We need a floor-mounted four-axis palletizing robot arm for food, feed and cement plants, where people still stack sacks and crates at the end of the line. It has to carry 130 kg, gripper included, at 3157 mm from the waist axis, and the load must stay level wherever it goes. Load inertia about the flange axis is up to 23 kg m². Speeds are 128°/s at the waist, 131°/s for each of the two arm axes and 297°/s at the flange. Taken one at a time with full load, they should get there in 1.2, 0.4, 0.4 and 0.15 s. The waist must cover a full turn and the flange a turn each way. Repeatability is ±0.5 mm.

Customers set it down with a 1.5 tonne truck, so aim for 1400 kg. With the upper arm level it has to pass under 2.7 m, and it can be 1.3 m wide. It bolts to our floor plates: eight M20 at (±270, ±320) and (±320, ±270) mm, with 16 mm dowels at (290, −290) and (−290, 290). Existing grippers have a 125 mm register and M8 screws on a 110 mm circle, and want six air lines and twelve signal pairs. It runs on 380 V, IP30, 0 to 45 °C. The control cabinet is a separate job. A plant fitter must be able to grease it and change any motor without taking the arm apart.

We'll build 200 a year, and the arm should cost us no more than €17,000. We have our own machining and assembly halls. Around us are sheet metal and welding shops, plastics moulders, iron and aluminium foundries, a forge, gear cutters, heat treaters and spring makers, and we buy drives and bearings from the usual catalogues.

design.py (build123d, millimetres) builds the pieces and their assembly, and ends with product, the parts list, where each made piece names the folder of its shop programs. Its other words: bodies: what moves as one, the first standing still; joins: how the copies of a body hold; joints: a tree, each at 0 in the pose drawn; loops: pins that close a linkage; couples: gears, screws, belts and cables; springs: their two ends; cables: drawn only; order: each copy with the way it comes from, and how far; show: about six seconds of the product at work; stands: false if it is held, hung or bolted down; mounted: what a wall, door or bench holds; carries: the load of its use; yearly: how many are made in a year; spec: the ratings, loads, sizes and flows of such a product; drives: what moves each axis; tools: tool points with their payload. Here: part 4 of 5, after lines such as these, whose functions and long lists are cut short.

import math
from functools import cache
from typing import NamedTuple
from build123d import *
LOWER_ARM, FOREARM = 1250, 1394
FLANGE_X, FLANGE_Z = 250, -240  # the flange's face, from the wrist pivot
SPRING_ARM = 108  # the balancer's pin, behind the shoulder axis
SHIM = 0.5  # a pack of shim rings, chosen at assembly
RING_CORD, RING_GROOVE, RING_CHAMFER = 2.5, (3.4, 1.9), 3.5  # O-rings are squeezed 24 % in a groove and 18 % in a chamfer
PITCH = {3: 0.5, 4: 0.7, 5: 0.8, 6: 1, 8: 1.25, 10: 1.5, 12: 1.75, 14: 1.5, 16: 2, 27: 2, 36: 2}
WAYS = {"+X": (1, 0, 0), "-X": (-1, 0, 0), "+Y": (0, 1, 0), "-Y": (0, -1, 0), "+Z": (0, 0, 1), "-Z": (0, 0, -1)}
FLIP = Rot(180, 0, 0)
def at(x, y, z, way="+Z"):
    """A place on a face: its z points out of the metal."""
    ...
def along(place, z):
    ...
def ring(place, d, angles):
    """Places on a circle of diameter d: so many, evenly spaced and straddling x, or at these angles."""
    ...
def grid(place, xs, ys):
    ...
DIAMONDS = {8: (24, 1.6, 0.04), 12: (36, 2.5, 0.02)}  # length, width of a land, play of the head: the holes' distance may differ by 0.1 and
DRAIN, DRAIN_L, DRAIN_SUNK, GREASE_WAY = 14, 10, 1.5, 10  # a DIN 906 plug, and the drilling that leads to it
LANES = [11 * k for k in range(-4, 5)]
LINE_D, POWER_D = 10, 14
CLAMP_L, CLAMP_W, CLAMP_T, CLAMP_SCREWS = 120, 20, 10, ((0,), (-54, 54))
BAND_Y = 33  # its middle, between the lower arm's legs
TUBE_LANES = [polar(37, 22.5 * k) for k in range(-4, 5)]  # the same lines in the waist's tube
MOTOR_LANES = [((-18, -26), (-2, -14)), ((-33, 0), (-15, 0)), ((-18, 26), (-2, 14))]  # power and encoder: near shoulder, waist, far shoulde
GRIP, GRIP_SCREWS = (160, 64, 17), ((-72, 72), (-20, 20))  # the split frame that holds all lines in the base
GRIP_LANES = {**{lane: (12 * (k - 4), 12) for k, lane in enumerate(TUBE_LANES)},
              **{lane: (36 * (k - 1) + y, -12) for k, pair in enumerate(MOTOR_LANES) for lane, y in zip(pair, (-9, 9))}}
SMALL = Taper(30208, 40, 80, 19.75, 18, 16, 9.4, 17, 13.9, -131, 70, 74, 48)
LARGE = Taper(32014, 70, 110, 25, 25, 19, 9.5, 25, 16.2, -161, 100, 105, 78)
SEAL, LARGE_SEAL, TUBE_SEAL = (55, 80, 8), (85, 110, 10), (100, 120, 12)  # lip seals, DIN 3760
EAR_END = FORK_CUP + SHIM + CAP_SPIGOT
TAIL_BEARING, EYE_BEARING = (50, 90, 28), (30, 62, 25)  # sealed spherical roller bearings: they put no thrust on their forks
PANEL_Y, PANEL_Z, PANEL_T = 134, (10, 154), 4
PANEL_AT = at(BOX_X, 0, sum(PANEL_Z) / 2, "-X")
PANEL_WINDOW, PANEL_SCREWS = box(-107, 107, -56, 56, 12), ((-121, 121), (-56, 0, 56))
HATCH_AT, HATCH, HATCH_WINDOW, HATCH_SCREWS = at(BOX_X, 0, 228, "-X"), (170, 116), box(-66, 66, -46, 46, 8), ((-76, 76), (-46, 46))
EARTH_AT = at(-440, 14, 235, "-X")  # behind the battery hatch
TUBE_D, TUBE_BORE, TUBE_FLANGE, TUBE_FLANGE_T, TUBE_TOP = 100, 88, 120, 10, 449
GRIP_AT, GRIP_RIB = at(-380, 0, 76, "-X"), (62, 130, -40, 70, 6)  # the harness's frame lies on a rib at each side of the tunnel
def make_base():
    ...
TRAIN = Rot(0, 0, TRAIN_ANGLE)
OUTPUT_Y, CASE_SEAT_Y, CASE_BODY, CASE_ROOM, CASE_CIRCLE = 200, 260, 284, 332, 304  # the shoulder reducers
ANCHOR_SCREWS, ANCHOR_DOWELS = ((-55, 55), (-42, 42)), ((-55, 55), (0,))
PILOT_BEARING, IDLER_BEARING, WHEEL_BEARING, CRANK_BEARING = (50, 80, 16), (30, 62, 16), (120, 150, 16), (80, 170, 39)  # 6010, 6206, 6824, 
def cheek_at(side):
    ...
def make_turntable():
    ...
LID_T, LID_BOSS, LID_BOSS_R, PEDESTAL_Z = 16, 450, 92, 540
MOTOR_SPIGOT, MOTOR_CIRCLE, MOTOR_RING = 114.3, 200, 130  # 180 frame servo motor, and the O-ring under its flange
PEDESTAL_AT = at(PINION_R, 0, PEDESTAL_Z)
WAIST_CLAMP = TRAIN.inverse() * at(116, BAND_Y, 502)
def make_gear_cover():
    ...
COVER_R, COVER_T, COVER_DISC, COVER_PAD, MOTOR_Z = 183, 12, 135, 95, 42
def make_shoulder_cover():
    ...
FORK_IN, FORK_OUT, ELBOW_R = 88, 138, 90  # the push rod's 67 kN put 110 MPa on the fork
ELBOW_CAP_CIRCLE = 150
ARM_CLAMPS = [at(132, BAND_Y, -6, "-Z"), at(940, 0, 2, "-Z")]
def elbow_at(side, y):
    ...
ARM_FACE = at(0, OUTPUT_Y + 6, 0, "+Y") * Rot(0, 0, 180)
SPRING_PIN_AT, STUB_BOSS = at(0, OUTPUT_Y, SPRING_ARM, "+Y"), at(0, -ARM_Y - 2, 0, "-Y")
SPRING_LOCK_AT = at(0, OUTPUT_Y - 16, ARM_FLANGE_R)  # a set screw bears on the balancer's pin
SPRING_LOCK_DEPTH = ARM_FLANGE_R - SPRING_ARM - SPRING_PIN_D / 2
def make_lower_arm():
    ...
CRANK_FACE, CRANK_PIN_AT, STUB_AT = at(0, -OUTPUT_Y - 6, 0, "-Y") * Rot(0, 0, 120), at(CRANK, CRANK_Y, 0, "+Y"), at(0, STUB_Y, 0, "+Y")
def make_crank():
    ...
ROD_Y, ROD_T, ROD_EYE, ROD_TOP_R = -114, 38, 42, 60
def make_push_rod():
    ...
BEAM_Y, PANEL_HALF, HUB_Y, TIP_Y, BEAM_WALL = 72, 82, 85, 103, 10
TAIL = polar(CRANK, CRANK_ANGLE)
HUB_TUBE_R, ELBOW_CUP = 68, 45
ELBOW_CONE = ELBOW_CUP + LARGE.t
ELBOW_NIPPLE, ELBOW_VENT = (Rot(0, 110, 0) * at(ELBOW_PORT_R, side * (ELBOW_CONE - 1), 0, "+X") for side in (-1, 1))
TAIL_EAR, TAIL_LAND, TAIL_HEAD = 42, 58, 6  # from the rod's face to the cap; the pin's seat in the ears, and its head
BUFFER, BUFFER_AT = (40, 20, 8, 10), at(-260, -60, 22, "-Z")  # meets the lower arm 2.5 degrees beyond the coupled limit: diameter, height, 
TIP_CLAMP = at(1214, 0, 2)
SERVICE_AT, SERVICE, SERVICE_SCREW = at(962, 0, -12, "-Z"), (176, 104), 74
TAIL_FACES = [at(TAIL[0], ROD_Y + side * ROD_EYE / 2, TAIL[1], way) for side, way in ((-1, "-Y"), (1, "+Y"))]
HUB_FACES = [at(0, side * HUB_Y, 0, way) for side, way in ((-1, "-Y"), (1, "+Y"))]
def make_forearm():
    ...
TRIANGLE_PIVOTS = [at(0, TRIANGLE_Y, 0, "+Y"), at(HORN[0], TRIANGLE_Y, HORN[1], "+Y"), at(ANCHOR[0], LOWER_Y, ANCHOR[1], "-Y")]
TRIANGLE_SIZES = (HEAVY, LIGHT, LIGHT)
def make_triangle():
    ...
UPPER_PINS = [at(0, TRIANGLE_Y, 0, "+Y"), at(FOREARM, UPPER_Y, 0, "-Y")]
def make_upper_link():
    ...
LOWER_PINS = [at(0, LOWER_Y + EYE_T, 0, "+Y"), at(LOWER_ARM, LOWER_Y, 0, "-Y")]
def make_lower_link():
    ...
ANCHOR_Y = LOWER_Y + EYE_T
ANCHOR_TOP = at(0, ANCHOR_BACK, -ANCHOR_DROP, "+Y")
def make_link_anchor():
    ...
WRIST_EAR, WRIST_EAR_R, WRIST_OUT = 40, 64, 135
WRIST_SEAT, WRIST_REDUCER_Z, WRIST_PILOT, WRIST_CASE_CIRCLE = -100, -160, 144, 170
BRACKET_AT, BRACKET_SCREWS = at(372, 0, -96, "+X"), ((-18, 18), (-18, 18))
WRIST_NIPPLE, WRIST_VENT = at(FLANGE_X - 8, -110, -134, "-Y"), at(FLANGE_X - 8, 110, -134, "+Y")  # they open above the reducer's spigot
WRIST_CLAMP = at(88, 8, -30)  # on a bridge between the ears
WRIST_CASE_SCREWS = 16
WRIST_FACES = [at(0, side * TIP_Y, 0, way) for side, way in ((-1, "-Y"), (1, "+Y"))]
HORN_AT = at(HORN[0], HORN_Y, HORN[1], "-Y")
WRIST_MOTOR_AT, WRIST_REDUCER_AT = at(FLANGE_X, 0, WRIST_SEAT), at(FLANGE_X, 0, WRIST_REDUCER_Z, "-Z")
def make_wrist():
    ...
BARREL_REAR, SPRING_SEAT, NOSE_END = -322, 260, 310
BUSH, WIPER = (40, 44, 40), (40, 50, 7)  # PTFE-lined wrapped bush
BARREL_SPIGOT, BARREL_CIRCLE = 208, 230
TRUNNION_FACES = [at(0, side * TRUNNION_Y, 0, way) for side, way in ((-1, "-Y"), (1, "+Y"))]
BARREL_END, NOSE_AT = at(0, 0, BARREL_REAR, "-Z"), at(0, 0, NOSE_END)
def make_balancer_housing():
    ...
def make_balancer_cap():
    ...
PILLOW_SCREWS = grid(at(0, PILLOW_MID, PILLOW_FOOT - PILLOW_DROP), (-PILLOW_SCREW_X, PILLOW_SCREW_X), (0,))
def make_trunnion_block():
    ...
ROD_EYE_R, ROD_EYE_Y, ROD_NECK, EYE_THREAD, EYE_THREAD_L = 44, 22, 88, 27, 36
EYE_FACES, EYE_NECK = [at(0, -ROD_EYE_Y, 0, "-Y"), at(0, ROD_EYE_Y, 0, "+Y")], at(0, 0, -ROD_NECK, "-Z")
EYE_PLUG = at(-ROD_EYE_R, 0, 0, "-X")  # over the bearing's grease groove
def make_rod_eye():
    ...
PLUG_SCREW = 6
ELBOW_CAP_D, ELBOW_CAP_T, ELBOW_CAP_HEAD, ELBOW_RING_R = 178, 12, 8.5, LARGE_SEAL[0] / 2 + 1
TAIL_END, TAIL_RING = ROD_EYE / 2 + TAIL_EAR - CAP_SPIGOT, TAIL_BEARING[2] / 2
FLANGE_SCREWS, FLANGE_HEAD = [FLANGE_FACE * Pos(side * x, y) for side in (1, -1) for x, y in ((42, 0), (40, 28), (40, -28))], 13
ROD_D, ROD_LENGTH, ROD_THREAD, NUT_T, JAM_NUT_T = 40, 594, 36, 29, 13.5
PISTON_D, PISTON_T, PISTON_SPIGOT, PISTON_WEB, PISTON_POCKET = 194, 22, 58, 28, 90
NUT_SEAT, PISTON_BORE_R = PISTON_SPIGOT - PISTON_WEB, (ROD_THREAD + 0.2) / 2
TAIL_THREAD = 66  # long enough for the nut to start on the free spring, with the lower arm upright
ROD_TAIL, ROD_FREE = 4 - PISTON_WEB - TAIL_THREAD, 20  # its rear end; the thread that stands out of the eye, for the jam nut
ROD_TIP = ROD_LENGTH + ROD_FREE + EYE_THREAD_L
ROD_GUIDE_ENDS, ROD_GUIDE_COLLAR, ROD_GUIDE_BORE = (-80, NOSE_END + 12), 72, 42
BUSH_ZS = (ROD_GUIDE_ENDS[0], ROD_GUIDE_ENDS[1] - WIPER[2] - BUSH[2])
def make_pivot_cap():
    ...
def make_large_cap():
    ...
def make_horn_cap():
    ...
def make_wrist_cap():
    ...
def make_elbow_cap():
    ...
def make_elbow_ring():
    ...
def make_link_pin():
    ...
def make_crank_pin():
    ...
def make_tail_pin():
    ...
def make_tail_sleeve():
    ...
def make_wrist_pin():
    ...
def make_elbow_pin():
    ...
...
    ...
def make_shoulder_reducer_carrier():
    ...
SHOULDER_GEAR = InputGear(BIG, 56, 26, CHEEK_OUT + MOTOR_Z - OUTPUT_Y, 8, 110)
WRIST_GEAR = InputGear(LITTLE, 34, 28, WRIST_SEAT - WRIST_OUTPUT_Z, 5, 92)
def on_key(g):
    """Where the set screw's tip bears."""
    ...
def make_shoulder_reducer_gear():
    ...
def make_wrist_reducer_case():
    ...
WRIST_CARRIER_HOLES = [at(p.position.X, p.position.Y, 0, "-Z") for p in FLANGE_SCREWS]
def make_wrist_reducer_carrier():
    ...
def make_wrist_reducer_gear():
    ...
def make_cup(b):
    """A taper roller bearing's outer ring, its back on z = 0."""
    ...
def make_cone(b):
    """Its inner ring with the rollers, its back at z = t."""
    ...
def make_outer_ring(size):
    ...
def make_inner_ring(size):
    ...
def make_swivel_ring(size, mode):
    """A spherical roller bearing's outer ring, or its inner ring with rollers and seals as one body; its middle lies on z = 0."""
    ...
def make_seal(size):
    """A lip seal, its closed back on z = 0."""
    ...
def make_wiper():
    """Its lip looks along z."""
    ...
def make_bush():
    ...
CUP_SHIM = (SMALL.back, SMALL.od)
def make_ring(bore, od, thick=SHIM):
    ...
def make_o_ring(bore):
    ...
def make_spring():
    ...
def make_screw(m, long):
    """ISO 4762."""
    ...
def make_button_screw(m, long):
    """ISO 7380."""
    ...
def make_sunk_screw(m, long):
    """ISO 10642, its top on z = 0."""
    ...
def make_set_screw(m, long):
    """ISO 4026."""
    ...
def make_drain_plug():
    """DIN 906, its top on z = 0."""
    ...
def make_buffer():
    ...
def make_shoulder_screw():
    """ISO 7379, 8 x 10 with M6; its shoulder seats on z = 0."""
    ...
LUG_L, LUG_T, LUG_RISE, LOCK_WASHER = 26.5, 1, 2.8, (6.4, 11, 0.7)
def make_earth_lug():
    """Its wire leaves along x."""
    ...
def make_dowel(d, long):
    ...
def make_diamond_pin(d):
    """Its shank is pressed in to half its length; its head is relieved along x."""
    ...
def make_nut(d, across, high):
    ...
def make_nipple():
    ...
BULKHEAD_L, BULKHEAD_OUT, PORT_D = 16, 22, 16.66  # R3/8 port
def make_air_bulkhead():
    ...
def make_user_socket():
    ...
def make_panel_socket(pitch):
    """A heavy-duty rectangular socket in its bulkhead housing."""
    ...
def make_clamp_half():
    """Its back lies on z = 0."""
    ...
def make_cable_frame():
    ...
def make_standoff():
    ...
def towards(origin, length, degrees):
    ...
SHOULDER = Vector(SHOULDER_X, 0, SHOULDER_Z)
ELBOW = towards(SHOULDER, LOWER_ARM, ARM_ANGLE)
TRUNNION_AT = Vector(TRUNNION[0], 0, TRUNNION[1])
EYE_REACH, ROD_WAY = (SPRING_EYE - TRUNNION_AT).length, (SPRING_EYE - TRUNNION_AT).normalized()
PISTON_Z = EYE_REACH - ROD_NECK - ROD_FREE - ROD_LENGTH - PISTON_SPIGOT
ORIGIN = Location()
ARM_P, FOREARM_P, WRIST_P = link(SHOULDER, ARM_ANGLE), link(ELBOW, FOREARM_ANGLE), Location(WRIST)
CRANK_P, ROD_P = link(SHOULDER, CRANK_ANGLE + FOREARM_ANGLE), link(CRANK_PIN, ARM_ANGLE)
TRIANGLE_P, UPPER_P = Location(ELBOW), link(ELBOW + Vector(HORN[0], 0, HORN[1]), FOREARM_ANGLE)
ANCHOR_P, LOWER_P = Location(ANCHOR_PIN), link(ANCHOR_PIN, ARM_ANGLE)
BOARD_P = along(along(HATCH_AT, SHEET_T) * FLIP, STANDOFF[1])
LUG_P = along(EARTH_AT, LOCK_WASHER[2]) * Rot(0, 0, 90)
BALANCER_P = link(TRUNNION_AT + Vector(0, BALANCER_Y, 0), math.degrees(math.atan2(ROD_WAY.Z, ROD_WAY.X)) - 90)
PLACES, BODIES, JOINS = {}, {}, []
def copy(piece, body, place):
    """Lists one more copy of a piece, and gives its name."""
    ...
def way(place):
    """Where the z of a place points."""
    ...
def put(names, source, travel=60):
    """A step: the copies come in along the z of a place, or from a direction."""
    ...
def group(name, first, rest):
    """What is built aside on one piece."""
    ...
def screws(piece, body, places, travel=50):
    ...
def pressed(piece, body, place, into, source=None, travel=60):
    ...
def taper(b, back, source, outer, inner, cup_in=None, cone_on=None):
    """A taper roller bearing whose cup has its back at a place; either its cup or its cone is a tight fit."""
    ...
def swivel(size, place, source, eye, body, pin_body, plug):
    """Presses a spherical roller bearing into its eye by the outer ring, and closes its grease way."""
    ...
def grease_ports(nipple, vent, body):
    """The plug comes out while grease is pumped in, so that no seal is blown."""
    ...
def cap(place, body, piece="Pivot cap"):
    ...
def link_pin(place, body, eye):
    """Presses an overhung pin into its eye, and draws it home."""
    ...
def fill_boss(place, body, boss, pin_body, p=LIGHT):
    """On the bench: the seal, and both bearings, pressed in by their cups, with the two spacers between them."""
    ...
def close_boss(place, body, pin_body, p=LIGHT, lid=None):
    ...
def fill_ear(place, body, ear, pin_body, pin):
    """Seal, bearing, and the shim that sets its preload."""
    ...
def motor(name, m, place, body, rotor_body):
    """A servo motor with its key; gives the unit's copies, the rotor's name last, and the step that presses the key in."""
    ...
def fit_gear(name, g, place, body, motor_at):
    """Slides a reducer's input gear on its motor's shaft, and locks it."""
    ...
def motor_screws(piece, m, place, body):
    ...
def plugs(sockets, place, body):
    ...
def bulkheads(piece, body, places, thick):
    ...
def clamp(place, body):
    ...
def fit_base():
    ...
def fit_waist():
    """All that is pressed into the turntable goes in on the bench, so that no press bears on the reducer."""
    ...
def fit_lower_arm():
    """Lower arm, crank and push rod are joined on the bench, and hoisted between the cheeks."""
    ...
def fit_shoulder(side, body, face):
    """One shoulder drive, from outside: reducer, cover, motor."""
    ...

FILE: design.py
def fit_balancer():
    """Housing, guide and rod are joined on the bench and bolted down, and the eye is pinned to the lower arm; then the nut draws the spring up from behind."""
    housing, end, eye_at = copy("Balancer housing", "balancer", BALANCER_P), BALANCER_P * BARREL_END, along(BALANCER_P, EYE_REACH)
    rod, eye, guide = copy("Piston rod", "piston", along(BALANCER_P, PISTON_Z + PISTON_SPIGOT)), copy("Rod eye", "piston", eye_at), copy("Rod guide", "balancer", BALANCER_P)
    middle = eye_at * at(0, 0, 0, "+Y")
    JOINS.append([guide, housing, "press"])
    order = [group("rod eye", eye, swivel(2206, middle, middle * FLIP, eye, "piston", "lower arm", eye_at * EYE_PLUG)),
             group("piston rod", rod, [put(copy("Jam nut", "piston", eye_at * EYE_NECK), BALANCER_P, 80), put("@rod eye", BALANCER_P)]),
             group("rod guide", guide, [*(pressed("Bush", "balancer", along(BALANCER_P, z), guide, source)[1] for z, source in zip(BUSH_ZS, (end, BALANCER_P))),
                                        pressed("Wiper", "balancer", along(BALANCER_P, ROD_GUIDE_ENDS[1] - WIPER[2]), guide)[1]])]
    inside, bolts = [put("@rod guide", BALANCER_P, 420), put("@piston rod", BALANCER_P, 720)], []
    for face in TRUNNION_FACES:
        pin_at = BALANCER_P * face
        block_at = Location(pin_at.position, (0, 0, 0 if way(pin_at)[1] > 0 else 180))
        ear, block = block_at * at(0, 0, 0, "+Y"), copy("Trunnion block", "turntable", block_at)
        pin, step = pressed("Trunnion pin", "balancer", pin_at, housing)
        inside += [step, put(block, ear), *fill_ear(ear, "turntable", block, "balancer", pin), *cap(along(ear, EAR_END), "turntable")]
        bolts += [block_at * along(p, -2) for p in PILLOW_SCREWS]
    spacers = [copy("Eye spacer", "lower arm", along(p, EYE_BEARING[2] / 2)) for p in (middle, middle * FLIP)]
    inside += [put(name, source, 30) for name, source in zip(spacers, (middle, middle * FLIP))]
    pin, step = pressed("Spring pin", "lower arm", ARM_P * SPRING_PIN_AT, "Lower arm-1", middle * FLIP, 108)
    JOINS.append(["Inner ring 2206-1", pin, "press"])
    cap_at = along(BALANCER_P, BARREL_REAR)
    return order + [group("balancer", housing, inside), put("@balancer", end, 900), screws("Screw M16x45", "turntable", bolts, 220), step,
                    screws("Set screw M8x16", "lower arm", [ARM_P * along(SPRING_LOCK_AT, 16 - SPRING_LOCK_DEPTH)], 110),
                    put(copy("Balancer spring", "balancer", along(BALANCER_P, PISTON_Z)), end, 660), put(copy("Piston", "piston", along(BALANCER_P, PISTON_Z)), end, 150),
                    put(copy("Piston nut", "piston", along(BALANCER_P, PISTON_Z + NUT_SEAT) * FLIP), end, 120), put(copy("Balancer cap", "balancer", cap_at), end),
                    screws("Screw M8x20", "balancer", ring(cap_at * at(0, 0, -10, "-Z"), BARREL_CIRCLE, 8))]


def fit_forearm():
    """The hub gets its bearings on the bench; the elbow's pin and the tail's are pushed in from the near side."""
    arm, cover = copy("Forearm", "forearm", FOREARM_P), FOREARM_P * SERVICE_AT
    near, far = (FOREARM_P * p for p in HUB_FACES)
    hub = [taper(LARGE, along(near, ELBOW_CUP - HUB_Y), near, "forearm", "lower arm", arm), put(copy("Hub spacer", "lower arm", along(far, LARGE.cone - ELBOW_CONE - HUB_Y)), far, 150),
           taper(LARGE, along(far, ELBOW_CUP - HUB_Y), far, "forearm", "lower arm", arm), *(pressed(f"Seal {LARGE_SEAL[0]}", "forearm", p * FLIP, arm, p)[1] for p in (near, far)),
           *grease_ports(FOREARM_P * ELBOW_NIPPLE, FOREARM_P * ELBOW_VENT, "forearm")]
    order = [group("forearm", arm, [put(copy("Service cover", "forearm", cover), cover), screws("Button screw M6x12", "forearm", grid(along(cover, SHEET_T), (-SERVICE_SCREW, SERVICE_SCREW), (0,))),
                                    *clamp(FOREARM_P * TIP_CLAMP, "forearm"), put(copy("Buffer", "forearm", FOREARM_P * BUFFER_AT), FOREARM_P * BUFFER_AT, 30), *hub]),
             put("@forearm", (ELBOW - SHOULDER).normalized(), 260)]
    for side, shaft, lid in ((-1, "Elbow pin", "Elbow cap"), (1, "Elbow sleeve", "Elbow ring")):
        face = ARM_P * elbow_at(side, FORK_OUT)
        order += [put(copy(shaft, "lower arm", TRIANGLE_P * at(0, 0, 0, "+Y")), face, 420 if side < 0 else 210), put(copy(lid, "lower arm", face), face, 140),
                  screws("Screw M8x20", "lower arm", ring(along(face, ELBOW_CAP_T - ELBOW_CAP_HEAD), ELBOW_CAP_CIRCLE, 4))]
    tail = FOREARM_P * at(TAIL[0], ROD_Y, TAIL[1], "+Y")
    order += [put(copy("Tail pin", "forearm", tail), tail * FLIP, 130), put(copy("Tail sleeve", "forearm", tail), tail), screws("Sunk screw M10x30", "forearm", [along(tail, TAIL_END)])]
    return order + [s for face in TAIL_FACES for s in cap(along(FOREARM_P * face, TAIL_EAR), "forearm")]


def fit_wrist():
    wrist, output = copy("Wrist", "wrist", WRIST_P), WRIST_P * Pos(FLANGE_X, 0, WRIST_OUTPUT_Z)
    unit = [copy("Wrist reducer case", "wrist", output), copy("Wrist reducer carrier", "flange", output), *(copy("Wrist reducer bearing", "wrist", along(output, z)) for z in WRIST_RACES[3])]
    flange_at, place = WRIST_P * Pos(FLANGE_X, 0, FLANGE_Z), WRIST_P * WRIST_MOTOR_AT * FLIP
    bench = [put(unit, FLIP, 80), screws("Screw M6x30", "wrist", ring(along(output, WRIST_FLANGE[0]) * FLIP, WRIST_CASE_CIRCLE, WRIST_CASE_SCREWS)), put(copy("Tool flange", "flange", flange_at), FLIP),
             screws("Screw M12x30", "flange", [flange_at * along(p, -FLANGE_HEAD) for p in FLANGE_SCREWS]), *grease_ports(WRIST_P * WRIST_NIPPLE, WRIST_P * WRIST_VENT, "wrist")]
    unit, key = motor("Wrist", LITTLE, place, "wrist", "wrist rotor")
    bracket = copy("Port bracket", "wrist", WRIST_P)
    ports = bulkheads("Air bulkhead", "wrist", [WRIST_P * p for p in WRIST_PORTS], SHEET_T) + bulkheads("User socket", "wrist", [WRIST_P * WRIST_USER], SHEET_T)
    bench += [put("@wrist motor", ORIGIN, 120), motor_screws("Screw M8x25", LITTLE, place, "wrist"), *plugs(WRIST_SOCKETS, place, "wrist"), put("@ports", BRACKET_AT),
              screws("Button screw M6x12", "wrist", grid(WRIST_P * along(BRACKET_AT, SHEET_T), *BRACKET_SCREWS)), *clamp(WRIST_P * WRIST_CLAMP, "wrist"),
              *fill_boss(WRIST_P * HORN_AT, "wrist", wrist, "upper link")]
    order = [group("wrist motor", unit, [key, *fit_gear("Wrist", WRIST_GEAR, output, "wrist rotor", place)]), group("ports", bracket, ports), group("wrist", wrist, bench),
             put("@wrist", (1, 0, 0), 200), pressed("Wrist pin", "forearm", FOREARM_P * at(FOREARM, 0, 0, "+Y"), "Forearm-1", WAYS["-Y"], 300)[1]]
    # both cones are pressed on before a shim or cap goes in, with the anvil on the pin's other end
    closing = []
    for face in WRIST_FACES:
        seal, bearing, shim = fill_ear(WRIST_P * face, "wrist", wrist, "forearm", "Wrist pin-1")
        order += [seal, bearing]
        closing += [shim, *cap(along(WRIST_P * face, WRIST_EAR), "wrist", "Wrist cap")]
    return order + closing


def fit_levelling():
    upper, triangle = copy("Upper link", "upper link", UPPER_P), copy("Triangle", "triangle", TRIANGLE_P)
    lower, anchor = copy("Lower link", "lower link", LOWER_P), copy("Link anchor", "turntable", ANCHOR_P)
    pivots = list(zip((TRIANGLE_P * p for p in TRIANGLE_PIVOTS), ("lower arm", "upper link", "lower link"), TRIANGLE_SIZES))
    foot, far = ANCHOR_P * at(0, ANCHOR_Y, 0, "+Y"), WAYS["+Y"]
    return [group("upper link", upper, [s for p in UPPER_PINS for s in link_pin(UPPER_P * p, "upper link", upper)]), put("@upper link", far, 120),
            *close_boss(WRIST_P * HORN_AT, "wrist", "upper link", lid="Horn cap"),
            group("triangle", triangle, [s for place, body, p in pivots for s in fill_boss(place, "triangle", triangle, body, p)]), put("@triangle", far, 100),
            group("lower link", lower, [s for p in LOWER_PINS for s in link_pin(LOWER_P * p, "lower link", lower)]), put("@lower link", far, 140),
            *(s for place, body, p in pivots for s in close_boss(place, "triangle", body, p)),
            group("anchor", anchor, fill_boss(foot, "turntable", anchor, "lower link")), put("@anchor", far, 90),
            screws("Screw M16x90", "turntable", grid(ANCHOR_P * along(ANCHOR_TOP, -8), *ANCHOR_SCREWS)), *close_boss(foot, "turntable", "lower link")]


def fit_panels():
    panel, front = copy("Connector panel", "base", PANEL_AT), along(PANEL_AT, PANEL_T)
    fittings = bulkheads("Air bulkhead", "base", [front * Pos(*p) for p in PANEL_AIR], PANEL_T) + bulkheads("User socket", "base", [front * Pos(*PANEL_USER)], PANEL_T)
    for piece, socket in (("Power socket", POWER_SOCKET), ("Encoder socket", SIGNAL_SOCKET)):
        fittings += [put(copy(piece, "base", front * Pos(*socket[:2])), front), screws("Screw M4x8", "base", [front * Pos(x, y, 4) for x, y in socket_screws(socket)])]
    hatch, inside = copy("Battery hatch", "base", HATCH_AT), along(HATCH_AT, SHEET_T) * FLIP
    board = [put([pressed("Standoff", "base", p, hatch)[0] for p in grid(inside, *BOARD_HOLES)], HATCH_AT), put(copy("Battery board", "base", BOARD_P), inside),
             screws("Screw M3x6", "base", grid(along(BOARD_P, BOARD_T), *BOARD_HOLES))]
    earth = [put(copy("Lock washer", "base", EARTH_AT), front, 120), put(copy("Earth lug", "base", LUG_P), front, 120), screws("Screw M6x10", "base", [along(LUG_P, LUG_T)], 120)]
    frame = [put(copy("Cable frame", "base", GRIP_AT), front, 200), screws("Screw M5x30", "base", grid(along(GRIP_AT, GRIP[2]), *GRIP_SCREWS), 200)]
    return [*frame, group("panel", panel, fittings), put("@panel", front), screws("Button screw M6x12", "base", grid(front, *PANEL_SCREWS)), *earth,
            group("hatch", hatch, board), put("@hatch", front), screws("Button screw M6x12", "base", grid(along(HATCH_AT, SHEET_T), *HATCH_SCREWS))]


# The screws are of class 12.9 and go in with medium thread locker, and the flat joints of the grease chambers get liquid gasket; neither film is drawn
# The harness is drawn in before its guide, clamps, plugs and covers are closed; it has no step of its own
ORDER = [*fit_base(), *fit_waist(), *fit_lower_arm(), *fit_shoulder(1, "lower arm", ARM_P * ARM_FACE), *fit_shoulder(-1, "crank", CRANK_P * CRANK_FACE),
         *fit_balancer(), *fit_forearm(), *fit_wrist(), *fit_levelling(), *fit_panels()]


# ================================================================ cables and hoses
BOW = 55  # the harness's slack in the base
ELBOW_SLACK = [(92, -32), (190, 150), (330, 62), (470, 140), (610, 55), (750, 110), (900, 30), (1050, 60)]  # (x, z): waves in the forearm; 1610 lie between its clamps, and full stretch asks 1520


def run(body, place, *points):
    """Points (x, y, z) of a cable on one link; a fourth word holds its heading there."""
    frame = Plane(place)
    return [(body, frame.from_local_coords(p[:3]), frame.from_local_coords(WAYS[p[3]]) - frame.origin if len(p) > 3 else None) for p in points]


def cable(d, finish, *runs):
    stops, through = [s for r in runs for s in r], []
    for k, (body, point, heading) in enumerate(stops):
        if heading is None:
            before, after = point - stops[k - 1][1], stops[k + 1][1] - point
            heading = before.normalized() * after.length + after.normalized() * before.length
        through.append([body, [round(v, 1) for v in point], [round(v, 3) for v in heading.normalized()]])
    return {"d": d, "finish": finish, "through": through}


def from_panel(x, y, back, lane):
    """From the back of the panel to the frame that grips it, in a bow through the base, and up the cable tube.
    The waist's turn is taken up in the 0.8 m between frame and guide, at 230 degrees a metre; the bow pays out the 20 mm that the outer lanes then ask."""
    lx, ly = lane
    level = 50 - 0.55 * lx
    return (run("base", PANEL_AT, (x, y, PANEL_T - back, "-Z")) + run("base", GRIP_AT, (*GRIP_LANES[lane], GRIP[2], "-Z"), (*GRIP_LANES[lane], 0, "-Z"))
            + run("base", ORIGIN, (-225, ly - BOW, level, "+X"), (lx + level - 120, ly, level, "+X"), (lx, ly, 120, "+Z")) + run("turntable", ORIGIN, (lx, ly, LID_BOSS + GUIDE_T + 1, "+Z")))


def into_plug(body, motor_at, socket):
    kind, place = socket
    return run(body, motor_at * place, (0, 0, PLUGS[kind][2], "-Z"))


def along_the_arm(k):
    """Lane k of the band, from the tube's mouth to the clamp in the wrist."""
    y = LANES[k]
    return (run("turntable", TRAIN * WAIST_CLAMP, (-CLAMP_W / 2, y, CLAMP_T, "+X"), (CLAMP_W, y, CLAMP_T, "+X")) + run("turntable", ORIGIN, (255, BAND_Y + y, 610))
            + run("lower arm", ARM_P * ARM_CLAMPS[0], (-CLAMP_W, -y, CLAMP_T, "+X"), (CLAMP_W, -y, CLAMP_T, "+X")) + run("lower arm", ARM_P, (540, BAND_Y / 2 + y, -70))
            + run("lower arm", ARM_P * ARM_CLAMPS[1], (-CLAMP_W, -y, CLAMP_T, "+X"), (CLAMP_W, -y, CLAMP_T, "+X"))
            + run("forearm", FOREARM_P, *((x, y, z) for x, z in ELBOW_SLACK)) + run("forearm", FOREARM_P * TIP_CLAMP, (-CLAMP_W, y, CLAMP_T, "+X"), (CLAMP_W, y, CLAMP_T, "+X"))
            + run("wrist", WRIST_P, (-14, y + 4, 42, "+X")) + run("wrist", WRIST_P * WRIST_CLAMP, (-CLAMP_W / 2, y, CLAMP_T, "+X"), (CLAMP_W / 2, y, CLAMP_T, "+X")))


def air_line(k):
    """Lanes 2 to 7, round the far side of the wrist motor to the ports."""
    column, row = k % 2, PORT_ROWS[k // 2]
    x, y = PANEL_AIR[k]
    round_motor = [(195, 59 + 12 * column, row - 2, "+X"), (269 + 8 * column, 59 + 12 * column, row, "+X"), (310 + 14 * column, 18, row, "-Y"), (310 + 14 * column, -14, row, "-Y"), (300 + 24 * column, -72 + 22 * column, row, "-Y")]
    return cable(LINE_D, "black plastic", from_panel(x, y, BULKHEAD_L - 8, TUBE_LANES[k + 2]), along_the_arm(k + 2), run("wrist", WRIST_P, *round_motor),
                 run("wrist", WRIST_P * WRIST_PORTS[3 * (1 - column) + k // 2], (0, 0, 8 - BULKHEAD_L, "+Z")))


def motor_lines(k, lanes, *runs):
    """Power with brake, and encoder: runs gives the way of each between the tube and its plug."""
    starts = [(POWER_SOCKET[0] + 26 * k - 39, POWER_SOCKET[1]), (SIGNAL_SOCKET[0] + 14 * k - 21, SIGNAL_SOCKET[1])]
    return [cable(POWER_D if k and not n else LINE_D, "black rubber", from_panel(*starts[n], SOCKET_BACK, lanes[n]), runs[n]) for n in (0, 1)]


WAIST_MOTOR_P, WRIST_MOTOR_P = TRAIN * PEDESTAL_AT * FLIP, WRIST_P * WRIST_MOTOR_AT * FLIP
NEAR_WAYS = [[(-4, -80, 530), (62, -215, 520), (84, -330, 610), (122, -372, 740)], [(12, -82, 526), (76, -205, 500), (92, -340, 590), (136, -385, 700)]]
FAR_WAYS = [[(-20, 90, 530), (-16, 220, 450), (0, 310, 408), (78, 372, 510), (126, 372, 670)], [(-2, 82, 524), (10, 215, 455), (24, 305, 412), (96, 356, 520), (132, 380, 715)]]
WAIST_WAYS = [[(-70, -56, 524), (-112, -145, 500), (-152, -222, 520)], [(-42, -48, 515), (-100, -160, 466), (-160, -268, 520)]]
# Supplies, all from the cabinet (3 x 380 V, 17.5 kVA), which also holds the drives and the two-channel stop circuit; a stop takes the drives' torque off and lets the brakes close.
#   All lines are robot cables and hoses for a twist of 360 degrees a metre.
#   Drive outputs, 3 x 0 to 380 V, each limited by its drive: axis 1 (16.5 A, 41 A peak), axes 2 and 3 (27 A, 67 A peak; their back-EMF is 273 V at the axes' top speed, 3471 rpm):
#   Power socket, 14 mm cable 4 x 4 + 2 x 1 mm2, Large plug.
#   Drive output of axis 4 (5.4 A, 17 A peak): Power socket, 10 mm cable 4 x 1.5 + 2 x 0.75 mm2, Small plug.
#   Earth: from the Power socket's earth contact to each motor's case in its own cable, and by a 6 mm2 lead to the Earth lug on the Base.
#   Brakes, 24 V, 4 x 1.1 A from the cabinet's brake relays: the extra pair in each motor cable.
#   Encoders and winding sensors, 5 V, 4 x 0.2 A from each drive's encoder input: Encoder socket, 10 mm shielded cable, Encoder plug.
#   Encoder back-up, 3.6 V, 0.2 mA from the Battery board: 4 mm lead to the Encoder socket, and on in each encoder cable.
#   Gripper signals, 24 V, 12 pairs of 0.2 mm2, pin for pin between the two User sockets; six 10 mm air lines, 6 bar, between the Air bulkheads.
CABLES = [
    *motor_lines(0, TUBE_LANES[:2], *(along_the_arm(n) + into_plug("wrist", WRIST_MOTOR_P, WRIST_SOCKETS[n]) for n in (0, 1))),
    *motor_lines(1, MOTOR_LANES[0], *(run("turntable", ORIGIN, *NEAR_WAYS[n]) + into_plug("turntable", along(cheek_at(-1), MOTOR_Z) * FLIP, SHOULDER_SOCKETS[n]) for n in (0, 1))),
    *motor_lines(2, MOTOR_LANES[1], *(run("turntable", ORIGIN, *WAIST_WAYS[n]) + into_plug("turntable", WAIST_MOTOR_P, WAIST_SOCKETS[n]) for n in (0, 1))),
    *motor_lines(3, MOTOR_LANES[2], *(run("turntable", ORIGIN, *FAR_WAYS[n]) + into_plug("turntable", along(cheek_at(1), MOTOR_Z) * FLIP, SHOULDER_SOCKETS[n]) for n in (0, 1))),
    *(air_line(k) for k in range(6)),
    cable(LINE_D, "black rubber", from_panel(*PANEL_USER, BULKHEAD_L, TUBE_LANES[8]), along_the_arm(8),
          run("wrist", WRIST_P, (190, 78, USER_Z - 2), (262, 66, USER_Z)), run("wrist", WRIST_P * WRIST_USER, (0, 0, -BULKHEAD_L, "+Z"))),
    cable(4, "black rubber", run("base", BOARD_P, (*BOARD_PLUG, BOARD_T, "+Z")), run("base", ORIGIN, (-470, -50, 170), (-470, -92, 85)),
          run("base", PANEL_AT, (SIGNAL_SOCKET[0] - 26, SIGNAL_SOCKET[1] - 11, PANEL_T - SOCKET_BACK, "+Z"))),
    cable(5, "green plastic", run("base", PANEL_AT, (POWER_SOCKET[0] + 52, POWER_SOCKET[1], PANEL_T - SOCKET_BACK, "-Z")), run("base", LUG_P, (LUG_L, 0, LUG_RISE, "-X"))),
]


def copies(piece, shape):
    return [place * shape for place in PLACES[piece]]


if __name__ == "__main__":
    assembly = Compound(children=[
        *copies("Base", make_base()),  # Base
        *copies("Turntable", make_turntable()),  # Turntable
        *copies("Gear cover", make_gear_cover()),  # Gear cover
        *copies("Shoulder cover", make_shoulder_cover()),  # Shoulder cover
        *copies("Lower arm", make_lower_arm()),  # Lower arm
        *copies("Crank", make_crank()),  # Crank
        *copies("Push rod", make_push_rod()),  # Push rod
        *copies("Forearm", make_forearm()),  # Forearm
        *copies("Triangle", make_triangle()),  # Triangle
        *copies("Upper link", make_upper_link()),  # Upper link
        *copies("Lower link", make_lower_link()),  # Lower link
        *copies("Link anchor", make_link_anchor()),  # Link anchor
        *copies("Wrist", make_wrist()),  # Wrist
        *copies("Balancer housing", make_balancer_housing()),  # Balancer housing
        *copies("Balancer cap", make_balancer_cap()),  # Balancer cap
        *copies("Trunnion block", make_trunnion_block()),  # Trunnion block
        *copies("Rod eye", make_rod_eye()),  # Rod eye
        *copies("Pivot cap", make_pivot_cap()),  # Pivot cap
        *copies("Large cap", make_large_cap()),  # Large cap
        *copies("Horn cap", make_horn_cap()),  # Horn cap
        *copies("Wrist cap", make_wrist_cap()),  # Wrist cap
        *copies("Elbow cap", make_elbow_cap()),  # Elbow cap
        *copies("Elbow ring", make_elbow_ring()),  # Elbow ring
        *copies("Link pin", make_link_pin()),  # Link pin
        *copies("Crank pin", make_crank_pin()),  # Crank pin
        *copies("Tail pin", make_tail_pin()),  # Tail pin
        *copies("Tail sleeve", make_tail_sleeve()),  # Tail sleeve
        *copies("Wrist pin", make_wrist_pin()),  # Wrist pin
        *copies("Elbow pin", make_elbow_pin()),  # Elbow pin
        *copies("Elbow sleeve", make_elbow_sleeve()),  # Elbow sleeve
        *copies("Trunnion pin", make_trunnion_pin()),  # Trunnion pin
        *copies("Spring pin", make_spring_pin()),  # Spring pin
        *copies("Crank stub", make_crank_stub()),  # Crank stub
        *copies("Idler shaft", make_idler_shaft()),  # Idler shaft
        *copies("Pin washer", make_pin_washer()),  # Pin washer
        *copies("End plate", make_end_plate()),  # End plate
        *copies("Cup spacer", make_cup_spacer()),  # Cup spacer
        *copies("Cone spacer", make_cone_spacer()),  # Cone spacer
        *copies("Large cup spacer", make_large_cup_spacer()),  # Large cup spacer
        *copies("Large cone spacer", make_large_cone_spacer()),  # Large cone spacer
        *copies("Hub spacer", make_hub_spacer()),  # Hub spacer
        *copies("Eye spacer", make_eye_spacer()),  # Eye spacer
        *copies("Cable tube", make_cable_tube()),  # Cable tube
        *copies("Tool flange", make_tool_flange()),  # Tool flange
        *copies("Piston", make_piston()),  # Piston
        *copies("Piston rod", make_piston_rod()),  # Piston rod
        *copies("Rod guide", make_rod_guide()),  # Rod guide
        *copies("Pinion", make_pinion()),  # Pinion
        *copies("Idler", make_idler()),  # Idler
        *copies("Centre wheel", make_centre_wheel()),  # Centre wheel
        *copies("Cable guide", make_cable_guide()),  # Cable guide
        *copies("Bottom plate", make_bottom_plate()),  # Bottom plate
        *copies("Connector panel", make_connector_panel()),  # Connector panel
        *copies("Battery hatch", make_battery_hatch()),  # Battery hatch
        *copies("Service cover", make_service_cover()),  # Service cover
        *copies("Port bracket", make_port_bracket()),  # Port bracket
        *copies("Battery board", make_battery_board()),  # Battery board
        *copies("Balancer spring", make_spring()),  # Balancer spring
        *copies("Waist motor case", make_waist_motor_case()),  # Waist motor case
        *copies("Waist motor stator", make_stator(BIG)),  # Waist motor stator
        *copies("Waist motor rotor", make_rotor(BIG)),  # Waist motor rotor
        *copies("Waist motor brake", make_brake(BIG)),  # Waist motor brake
        *copies("Waist motor encoder", make_encoder(BIG)),  # Waist motor encoder
        *copies("Waist reducer case", make_waist_reducer_case()),  # Waist reducer case
        *copies("Waist reducer carrier", make_waist_reducer_carrier()),  # Waist reducer carrier
        *copies("Waist reducer gear", make_waist_reducer_gear()),  # Waist reducer gear
        *copies("Waist reducer bearing", make_main_bearing(WAIST_RACES)),  # Waist reducer bearing
        *copies("Shoulder motor case", make_shoulder_motor_case()),  # Shoulder motor case
        *copies("Shoulder motor stator", make_stator(BIG)),  # Shoulder motor stator
        *copies("Shoulder motor rotor", make_rotor(BIG)),  # Shoulder motor rotor
        *copies("Shoulder motor brake", make_brake(BIG)),  # Shoulder motor brake
        *copies("Shoulder motor encoder", make_encoder(BIG)),  # Shoulder motor encoder
        *copies("Shoulder reducer case", make_shoulder_reducer_case()),  # Shoulder reducer case
        *copies("Shoulder reducer carrier", make_shoulder_reducer_carrier()),  # Shoulder reducer carrier
        *copies("Shoulder reducer gear", make_shoulder_reducer_gear()),  # Shoulder reducer gear
        *copies("Shoulder reducer bearing", make_main_bearing(SHOULDER_RACES)),  # Shoulder reducer bearing
        *copies("Wrist motor case", make_wrist_motor_case()),  # Wrist motor case
        *copies("Wrist motor stator", make_stator(LITTLE)),  # Wrist motor stator
        *copies("Wrist motor rotor", make_rotor(LITTLE)),  # Wrist motor rotor
        *copies("Wrist motor brake", make_brake(LITTLE)),  # Wrist motor brake
        *copies("Wrist motor encoder", make_encoder(LITTLE)),  # Wrist motor encoder
        *copies("Wrist reducer case", make_wrist_reducer_case()),  # Wrist reducer case
        *copies("Wrist reducer carrier", make_wrist_reducer_carrier()),  # Wrist reducer carrier
        *copies("Wrist reducer gear", make_wrist_reducer_gear()),  # Wrist reducer gear

        *copies("Wrist reducer bearing", make_main_bearing(WRIST_RACES)),  # Wrist reducer bearing
        *copies("Cup 30208", make_cup(SMALL)),  # Cup 30208
        *copies("Cone 30208", make_cone(SMALL)),  # Cone 30208
        *copies("Cup 32014", make_cup(LARGE)),  # Cup 32014
        *copies("Cone 32014", make_cone(LARGE)),  # Cone 32014
        *copies("Outer ring 2206", make_swivel_ring(EYE_BEARING, Mode.SUBTRACT)),  # Outer ring 2206
        *copies("Inner ring 2206", make_swivel_ring(EYE_BEARING, Mode.INTERSECT)),  # Inner ring 2206
        *copies("Outer ring 2210", make_swivel_ring(TAIL_BEARING, Mode.SUBTRACT)),  # Outer ring 2210
        *copies("Inner ring 2210", make_swivel_ring(TAIL_BEARING, Mode.INTERSECT)),  # Inner ring 2210
        *copies("Outer ring 6010", make_outer_ring(PILOT_BEARING)),  # Outer ring 6010
        *copies("Inner ring 6010", make_inner_ring(PILOT_BEARING)),  # Inner ring 6010
        *copies("Outer ring 6206", make_outer_ring(IDLER_BEARING)),  # Outer ring 6206
        *copies("Inner ring 6206", make_inner_ring(IDLER_BEARING)),  # Inner ring 6206
        *copies("Outer ring 6316", make_outer_ring(CRANK_BEARING)),  # Outer ring 6316
        *copies("Inner ring 6316", make_inner_ring(CRANK_BEARING)),  # Inner ring 6316
        *copies("Outer ring 6824", make_outer_ring(WHEEL_BEARING)),  # Outer ring 6824
        *copies("Inner ring 6824", make_inner_ring(WHEEL_BEARING)),  # Inner ring 6824
        *copies("Seal 55", make_seal(SEAL)),  # Seal 55
        *copies("Seal 85", make_seal(LARGE_SEAL)),  # Seal 85
        *copies("Seal 100", make_seal(TUBE_SEAL)),  # Seal 100
        *copies("Cover ring", make_o_ring(CASE_ROOM)),  # Cover ring
        *copies("Motor ring", make_o_ring(MOTOR_RING)),  # Motor ring
        *copies("Tube ring", make_o_ring(TUBE_FLANGE)),  # Tube ring
        *copies("Cup shim", make_ring(*CUP_SHIM)),  # Cup shim
        *copies("Lock washer", make_ring(*LOCK_WASHER)),  # Lock washer
        *copies("Earth lug", make_earth_lug()),  # Earth lug
        *copies("Shoulder screw", make_shoulder_screw()),  # Shoulder screw
        *copies("Set screw M5x5", make_set_screw(5, 5)),  # Set screw M5x5
        *copies("Set screw M8x8", make_set_screw(8, 8)),  # Set screw M8x8
        *copies("Set screw M8x16", make_set_screw(8, 16)),  # Set screw M8x16
        *copies("Bush", make_bush()),  # Bush
        *copies("Wiper", make_wiper()),  # Wiper
        *copies("Buffer", make_buffer()),  # Buffer
        *copies("Key 10x8", make_key(BIG)),  # Key 10x8
        *copies("Key 6x6", make_key(LITTLE)),  # Key 6x6
        *copies("Large plug", make_plug("large")),  # Large plug
        *copies("Small plug", make_plug("small")),  # Small plug
        *copies("Encoder plug", make_plug("encoder")),  # Encoder plug
        *copies("Power socket", make_panel_socket(POWER_SOCKET[2])),  # Power socket
        *copies("Encoder socket", make_panel_socket(SIGNAL_SOCKET[2])),  # Encoder socket
        *copies("User socket", make_user_socket()),  # User socket
        *copies("Air bulkhead", make_air_bulkhead()),  # Air bulkhead
        *copies("Lock nut", make_nut(20, 24, 3)),  # Lock nut
        *copies("Piston nut", make_nut(ROD_THREAD, 55, NUT_T)),  # Piston nut
        *copies("Jam nut", make_nut(EYE_THREAD, 41, JAM_NUT_T)),  # Jam nut
        *copies("Grease nipple", make_nipple()),  # Grease nipple
        *copies("Grease plug", make_set_screw(PLUG_SCREW, 6)),  # Grease plug
        *copies("Vent plug", make_set_screw(PLUG_SCREW, 6)),  # Vent plug
        *copies("Drain plug", make_drain_plug()),  # Drain plug
        *copies("Clamp half", make_clamp_half()),  # Clamp half
        *copies("Cable frame", make_cable_frame()),  # Cable frame
        *copies("Standoff", make_standoff()),  # Standoff
        *copies("Dowel 8x24", make_dowel(8, 24)),  # Dowel 8x24
        *copies("Dowel 12x36", make_dowel(12, 36)),  # Dowel 12x36
        *copies("Diamond pin 8x24", make_diamond_pin(8)),  # Diamond pin 8x24
        *copies("Diamond pin 12x36", make_diamond_pin(12)),  # Diamond pin 12x36
        *copies("Button screw M6x12", make_button_screw(6, 12)),  # Button screw M6x12
        *copies("Screw M3x6", make_screw(3, 6)),  # Screw M3x6
        *copies("Screw M4x8", make_screw(4, 8)),  # Screw M4x8
        *copies("Screw M5x30", make_screw(5, 30)),  # Screw M5x30
        *copies("Screw M6x10", make_screw(6, 10)),  # Screw M6x10
        *copies("Screw M6x16", make_screw(6, 16)),  # Screw M6x16
        *copies("Screw M6x30", make_screw(6, 30)),  # Screw M6x30
        *copies("Screw M8x20", make_screw(8, 20)),  # Screw M8x20
        *copies("Screw M8x25", make_screw(8, 25)),  # Screw M8x25
        *copies("Screw M8x30", make_screw(8, 30)),  # Screw M8x30
        *copies("Screw M12x30", make_screw(12, 30)),  # Screw M12x30
        *copies("Screw M12x35", make_screw(12, 35)),  # Screw M12x35
        *copies("Screw M12x40", make_screw(12, 40)),  # Screw M12x40
        *copies("Screw M12x80", make_screw(12, 80)),  # Screw M12x80
        *copies("Screw M16x45", make_screw(16, 45)),  # Screw M16x45
        *copies("Screw M16x90", make_screw(16, 90)),  # Screw M16x90
        *copies("Screw M16x100", make_screw(16, 100)),  # Screw M16x100
        *copies("Sunk screw M10x30", make_sunk_screw(10, 30)),  # Sunk screw M10x30
    ])

# ================================================================ the product
ORANGE, MOTOR_BLACK = "#f4581e paint", "#1d1d1f paint"


def made(names, material, finish):
    return {n: {"folder": n.lower().replace(" ", "_"), "material": material, "finish": finish} for n in names}


def thread(male, d, pitch, place, long):
    return {"male": male, "d": d, "pitch": pitch, "from": list(place.position), "to": list(along(place, long).position)}


def holes(places, m, depth):
    return [thread(False, m, PITCH[m], p, -depth) for p in places]


def key_thread(g):
    return [thread(False, g.screw, PITCH[g.screw], on_key(g), g.d / 2 - on_key(g).position.X)]


def bought(name, material, finish, grams=None, threads=None):
    return {"bought": name, "material": material, "finish": finish, **({"grams": grams} if grams else {}), **({"threads": threads} if threads else {})}


def motor_pieces(name, rating, kg, sockets):
    parts = {"case": ("aluminium A380", MOTOR_BLACK, 0.25), "stator": ("electrical steel M270-35A", "copper", 0.42), "rotor": ("steel C45", "ground steel", 0.2),
             "brake": ("steel C45", "blackened steel", 0.11), "encoder": ("PC", "black plastic", 0.02)}
    pieces = {f"{name} motor {part}": bought(rating, material, finish, round(1000 * kg * share)) for part, (material, finish, share) in parts.items()}
    pieces[f"{name} motor case"]["threads"] = [thread(True, PLUGS[kind][0], 1, p, SOCKET_L) for kind, p in sockets]
    return pieces


def reducer_pieces(name, rating, grams, paint, threads):
    return {f"{name} reducer {part}": bought(rating, "alloy steel 42CrMo4", paint if part == "case" else "ground steel", g, threads.get(part))
            for part, g in zip(("case", "carrier", "gear", "bearing"), grams)}


def bearing_pieces(names, kind, grams):
    return {n: bought(kind, "bearing steel 100Cr6", "ground steel", g) for n, g in zip(names, grams)}


STANDARDS = {"Screw": "ISO4762", "Button screw": "ISO7380", "Sunk screw": "ISO10642", "Set screw": "ISO4026", "Dowel": "ISO2338"}
PAINTED = ("Screw M6x16", "Screw M6x30", "Screw M8x20", "Screw M16x45", "Button screw M6x12", "Sunk screw M10x30")  # with the robot
PIECES = {
    **made(["Base", "Turntable", "Gear cover", "Shoulder cover", "Lower arm", "Crank", "Push rod", "Forearm", "Triangle", "Upper link", "Lower link", "Link anchor", "Wrist",
            "Balancer housing", "Trunnion block", "Rod eye"], "ductile iron", ORANGE),
    **made(["Pivot cap", "Large cap", "Horn cap", "Wrist cap", "Elbow cap", "Elbow ring", "Balancer cap"], "steel C45", ORANGE),
    **made(["Link pin", "Crank pin", "Tail pin", "Tail sleeve", "Wrist pin", "Elbow pin", "Elbow sleeve", "Trunnion pin", "Spring pin", "Crank stub", "Idler shaft"],
           "alloy steel 42CrMo4", "ground steel"),
    **made(["Cup spacer", "Large cup spacer", "Eye spacer", "End plate", "Piston", "Rod guide", "Tool flange", "Cable tube"], "steel C45", "blackened steel"),
    **made(["Cone spacer", "Large cone spacer", "Hub spacer"], "steel C45", "ground steel"),
    **made(["Pin washer"], "steel C45", ORANGE),
    **made(["Piston rod"], "hardened shaft steel", "ground steel"),
    **made(["Pinion", "Idler", "Centre wheel"], "case-hardening steel 16MnCr5", "ground steel"),
    **made(["Bottom plate", "Connector panel", "Battery hatch", "Service cover", "Port bracket"], "steel DC01", ORANGE),
    **made(["Cable guide"], "rubber NBR", "black rubber"),
    **made(["Battery board"], "FR4", "green plastic"),
    **made(["Balancer spring"], "spring steel", "blackened steel"),
    **motor_pieces("Waist", "AC servo motor 180 frame 400 V 4.4 kW at 1500 rpm, 28.4 N m, 71 N m peak, to 3000 rpm, with 24 V brake, absolute encoder and thermal protector", 24, WAIST_SOCKETS),
    **motor_pieces("Shoulder", "AC servo motor 180 frame 400 V 7.3 kW at 2000 rpm, 35 N m, 87.6 N m peak, to 4000 rpm, with 24 V brake, absolute encoder and thermal protector", 28, SHOULDER_SOCKETS),
    **motor_pieces("Wrist", "AC servo motor 100 frame 400 V 2 kW at 3000 rpm, 6.4 N m, 19.1 N m peak, to 5000 rpm, with 24 V brake, absolute encoder and thermal protector", 6.5, WRIST_SOCKETS),
    **reducer_pieces("Waist", f"hollow cycloidal RV reducer, size 320, ratio {WAIST_RATIO}, 3136 N m, 7840 N m peak", (19000, 46000, 8500, 3000), ORANGE,
                     {"case": holes(WAIST_CASE_HOLES, 12, 24), "gear": holes(WAIST_GEAR_HOLES, 8, 16)}),
    **reducer_pieces("Shoulder", f"cycloidal RV reducer, size 500, ratio {SHOULDER_RATIO}, 4900 N m, 12250 N m peak", (16000, 35500, 1200, 2200), ORANGE,
                     {"gear": key_thread(SHOULDER_GEAR)}),
    **reducer_pieces("Wrist", f"cycloidal RV reducer, size 40, ratio {WRIST_RATIO}, 412 N m, 1029 N m peak", (3700, 4700, 300, 300), ORANGE,
                     {"carrier": holes(WRIST_CARRIER_HOLES, 12, 24), "gear": key_thread(WRIST_GEAR)}),
    **bearing_pieces(["Cup 30208", "Cone 30208"], "taper roller bearing 30208, 40 x 80 x 19.75", (139, 281)),
    **bearing_pieces(["Cup 32014", "Cone 32014"], "taper roller bearing 32014, 70 x 110 x 25", (290, 550)),
    **{n: piece for size, (d, od, wide), grams in ((2206, EYE_BEARING, 340), (2210, TAIL_BEARING, 700))
       for n, piece in bearing_pieces([f"Outer ring {size}", f"Inner ring {size}"], f"sealed spherical roller bearing BS2-{size}-2RS, {d} x {od} x {wide}", (0.35 * grams, 0.65 * grams)).items()},
    # the pinion's and the idler's bearings run fast and are tight on both rings, so they are bought with more clearance
    **{n: piece for size, play, (d, od, wide), grams in ((6010, " C3", PILOT_BEARING, 260), (6206, " C4", IDLER_BEARING, 200), (6316, "", CRANK_BEARING, 3650), (6824, "", WHEEL_BEARING, 560))
       for n, piece in bearing_pieces([f"Outer ring {size}", f"Inner ring {size}"], f"ball bearing {size}-2RS{play}, {d} x {od} x {wide}", (grams / 2, grams / 2)).items()},
    **{f"Seal {d}": bought(f"rotary shaft seal {d} x {od} x {wide}, type A, nbr", "rubber NBR", "black rubber") for d, od, wide in (SEAL, LARGE_SEAL, TUBE_SEAL)},
    **{n: {"bought": f"ORING {bore}x{RING_CORD}"} for n, bore in (("Cover ring", CASE_ROOM), ("Motor ring", MOTOR_RING), ("Tube ring", TUBE_FLANGE))},
    "Cup shim": bought(f"precision shim ring {CUP_SHIM[0]} x {CUP_SHIM[1]} x {SHIM}, steel", "spring steel", "steel"),
    "Shoulder screw": bought("shoulder screw 8 x 10, M6, ISO 7379, 12.9", "alloy steel 12.9", "blackened steel", 11, [thread(True, 6, 1, Pos(0, 0, -2.6), -8.4)]),
    "Earth lug": bought("insulated cable lug for 6 mm2, hole 6.4", "copper", "tin", 2),
    "Lock washer": bought("serrated lock washer 6.4 x 11 x 0.7, DIN 6798", "spring steel", "zinc steel"),
    "Bush": bought("wrapped composite bush 40 x 44 x 40, PTFE-lined", "phosphor bronze", "phosphor bronze", 78),
    "Wiper": bought("rod wiper seal 40 x 50 x 7, steel-cased, nbr", "rubber NBR", "black rubber"),
    "Buffer": bought("rubber stop buffer 40 x 20 with stud M8 x 10", "rubber NBR", ORANGE, 50, [thread(True, BUFFER[2], PITCH[BUFFER[2]], ORIGIN, -BUFFER[3])]),
    "Key 10x8": bought("sunk key 10 x 8 x 50, round ends, to DIN 6885", "steel C45", "ground steel"),
    "Key 6x6": bought("sunk key 6 x 6 x 32, round ends, to DIN 6885", "steel C45", "ground steel"),
    **{f"{kind.capitalize()} plug": bought(name, "zinc", "black plastic", grams, [thread(False, PLUGS[kind][0], 1, Pos(0, 0, 2), SOCKET_L - 2)])
       for kind, name, grams in (("large", "keyed motor plug M40, 8 poles, 630 V 70 A", 320), ("small", "keyed motor plug M23, 8 poles, 630 V 30 A", 120), ("encoder", "keyed encoder plug M16, 8 poles, 60 V 3 A", 45))},
    "Power socket": bought("heavy-duty modular socket size 24B, 9 poles 690 V 70 A and 12 poles 500 V 20 A, with earth", "aluminium A380", "grey paint", 420),
    "Encoder socket": bought("heavy-duty socket size 10B, 42 poles, 250 V 10 A", "aluminium A380", "grey paint", 230),
    "User socket": bought("round panel socket, 24 poles, 60 V 3 A, with dust cap", "zinc", ORANGE, 70, [thread(True, 20, 1.5, ORIGIN, -BULKHEAD_L)]),
    "Air bulkhead": bought("bulkhead union M20x1.5, R3/8 port to 10 mm push-in tube, 10 bar", "brass C360", ORANGE, 62,
                           [thread(True, 20, 1.5, ORIGIN, -BULKHEAD_L), thread(False, PORT_D, 1.337, Pos(0, 0, BULKHEAD_OUT), -12)]),
    "Lock nut": bought("bulkhead back nut M20x1.5, 24 across flats, 3 high", "brass C360", "nickel", None, [thread(False, 20, 1.5, ORIGIN, 3)]),
    "Piston nut": bought("prevailing-torque nut M36x2, class 10", "steel C45", "zinc steel", None, [thread(False, ROD_THREAD, 2, ORIGIN, NUT_T)]),
    "Jam nut": bought("thin nut M27x2, ISO 8675, class 05", "steel C45", "zinc steel", None, [thread(False, EYE_THREAD, PITCH[EYE_THREAD], ORIGIN, JAM_NUT_T)]),
    "Drain plug": bought("taper screw plug DIN 906 M14x1.5, steel, hexagon socket 7", "steel C45", "blackened steel", None, [thread(True, DRAIN, PITCH[DRAIN], ORIGIN, -DRAIN_L)]),
    "Grease nipple": bought("grease nipple M6, DIN 71412 A, straight", "steel C45", "zinc steel", 3, [thread(True, 6, 1, ORIGIN, -5.5)]),
    **{n: bought("taper-thread plug M6x1 with hexagon socket", "steel C45", finish, 1, [thread(True, PLUG_SCREW, 1, ORIGIN, -6)])
       for n, finish in (("Grease plug", "blackened steel"), ("Vent plug", ORANGE))},
    "Clamp half": bought("half of a multi-line clamp for 9 lines of 10 mm", "PA6", "black plastic"),
    "Cable frame": bought("split cable entry frame with slit strain-relief grommets, 12 lines of 10 mm and 3 of 14", "PA6", "black plastic"),
    **{f"Diamond pin {d}x{long}": bought(f"diamond locating pin {d} x {long}, shank p6, relieved head {d - play:g}, hardened and ground", "bearing steel 100Cr6", "ground steel")
       for d, (long, _, play) in DIAMONDS.items()},
    "Standoff": {"bought": f"STANDOFF M3x{STANDOFF[1]}"},
    **{n: {"bought": f"{STANDARDS[kind]} {size}", **({"finish": ORANGE} if n in PAINTED else {})} for n in PLACES for kind, _, size in [n.rpartition(" ")] if kind in STANDARDS},
}
PIECES["Rod eye"]["threads"] = [thread(False, EYE_THREAD, 2, EYE_NECK, -EYE_THREAD_L - 4)]
PIECES["Piston rod"]["threads"] = [thread(True, EYE_THREAD, 2, Pos(0, 0, ROD_LENGTH + 5), ROD_TIP - ROD_LENGTH - 5), thread(True, ROD_THREAD, 2, Pos(0, 0, ROD_TAIL), TAIL_THREAD)]


def hinge(name, on, moves, place, axis=WAYS["+Y"], **more):
    return {"name": name, "type": "hinge", "on": on, "moves": moves, "at": list(place.position if isinstance(place, Location) else place), "axis": list(axis), **more}


def loop(first, second, place):
    return {"between": [first, second], "at": list(place.position), "axis": list(WAYS["+Y"])}


def reduced(rotor, axis, ratio, reducer, number=1):
    return {"follows": rotor, "drive": axis, "ratio": ratio, "between": [f"{reducer} reducer gear-{number}", f"{reducer} reducer carrier-{number}"], "unit": True}


def drive(axis, name, number, motor_torques, ratio, reducer_torques, speed, efficiency=0.85):
    """Rated and peak: what the motor gives through its gearing, or what the reducer bears if that is less."""
    rated, peak = (min(round(torque * ratio * efficiency), most) for torque, most in zip(motor_torques, reducer_torques))
    return {"joint": axis, "by": [f"{name} motor stator-{number}", f"{name} motor rotor-{number}"], "rated": rated, "peak": peak, "speed": speed, "brake": True}


def travel(degrees):
    """How far the balancer's rod is drawn out, from where it stands, with axis 2 at that angle."""
    return (towards(SHOULDER, SPRING_ARM, 180 - degrees) - TRUNNION_AT).length - EYE_REACH
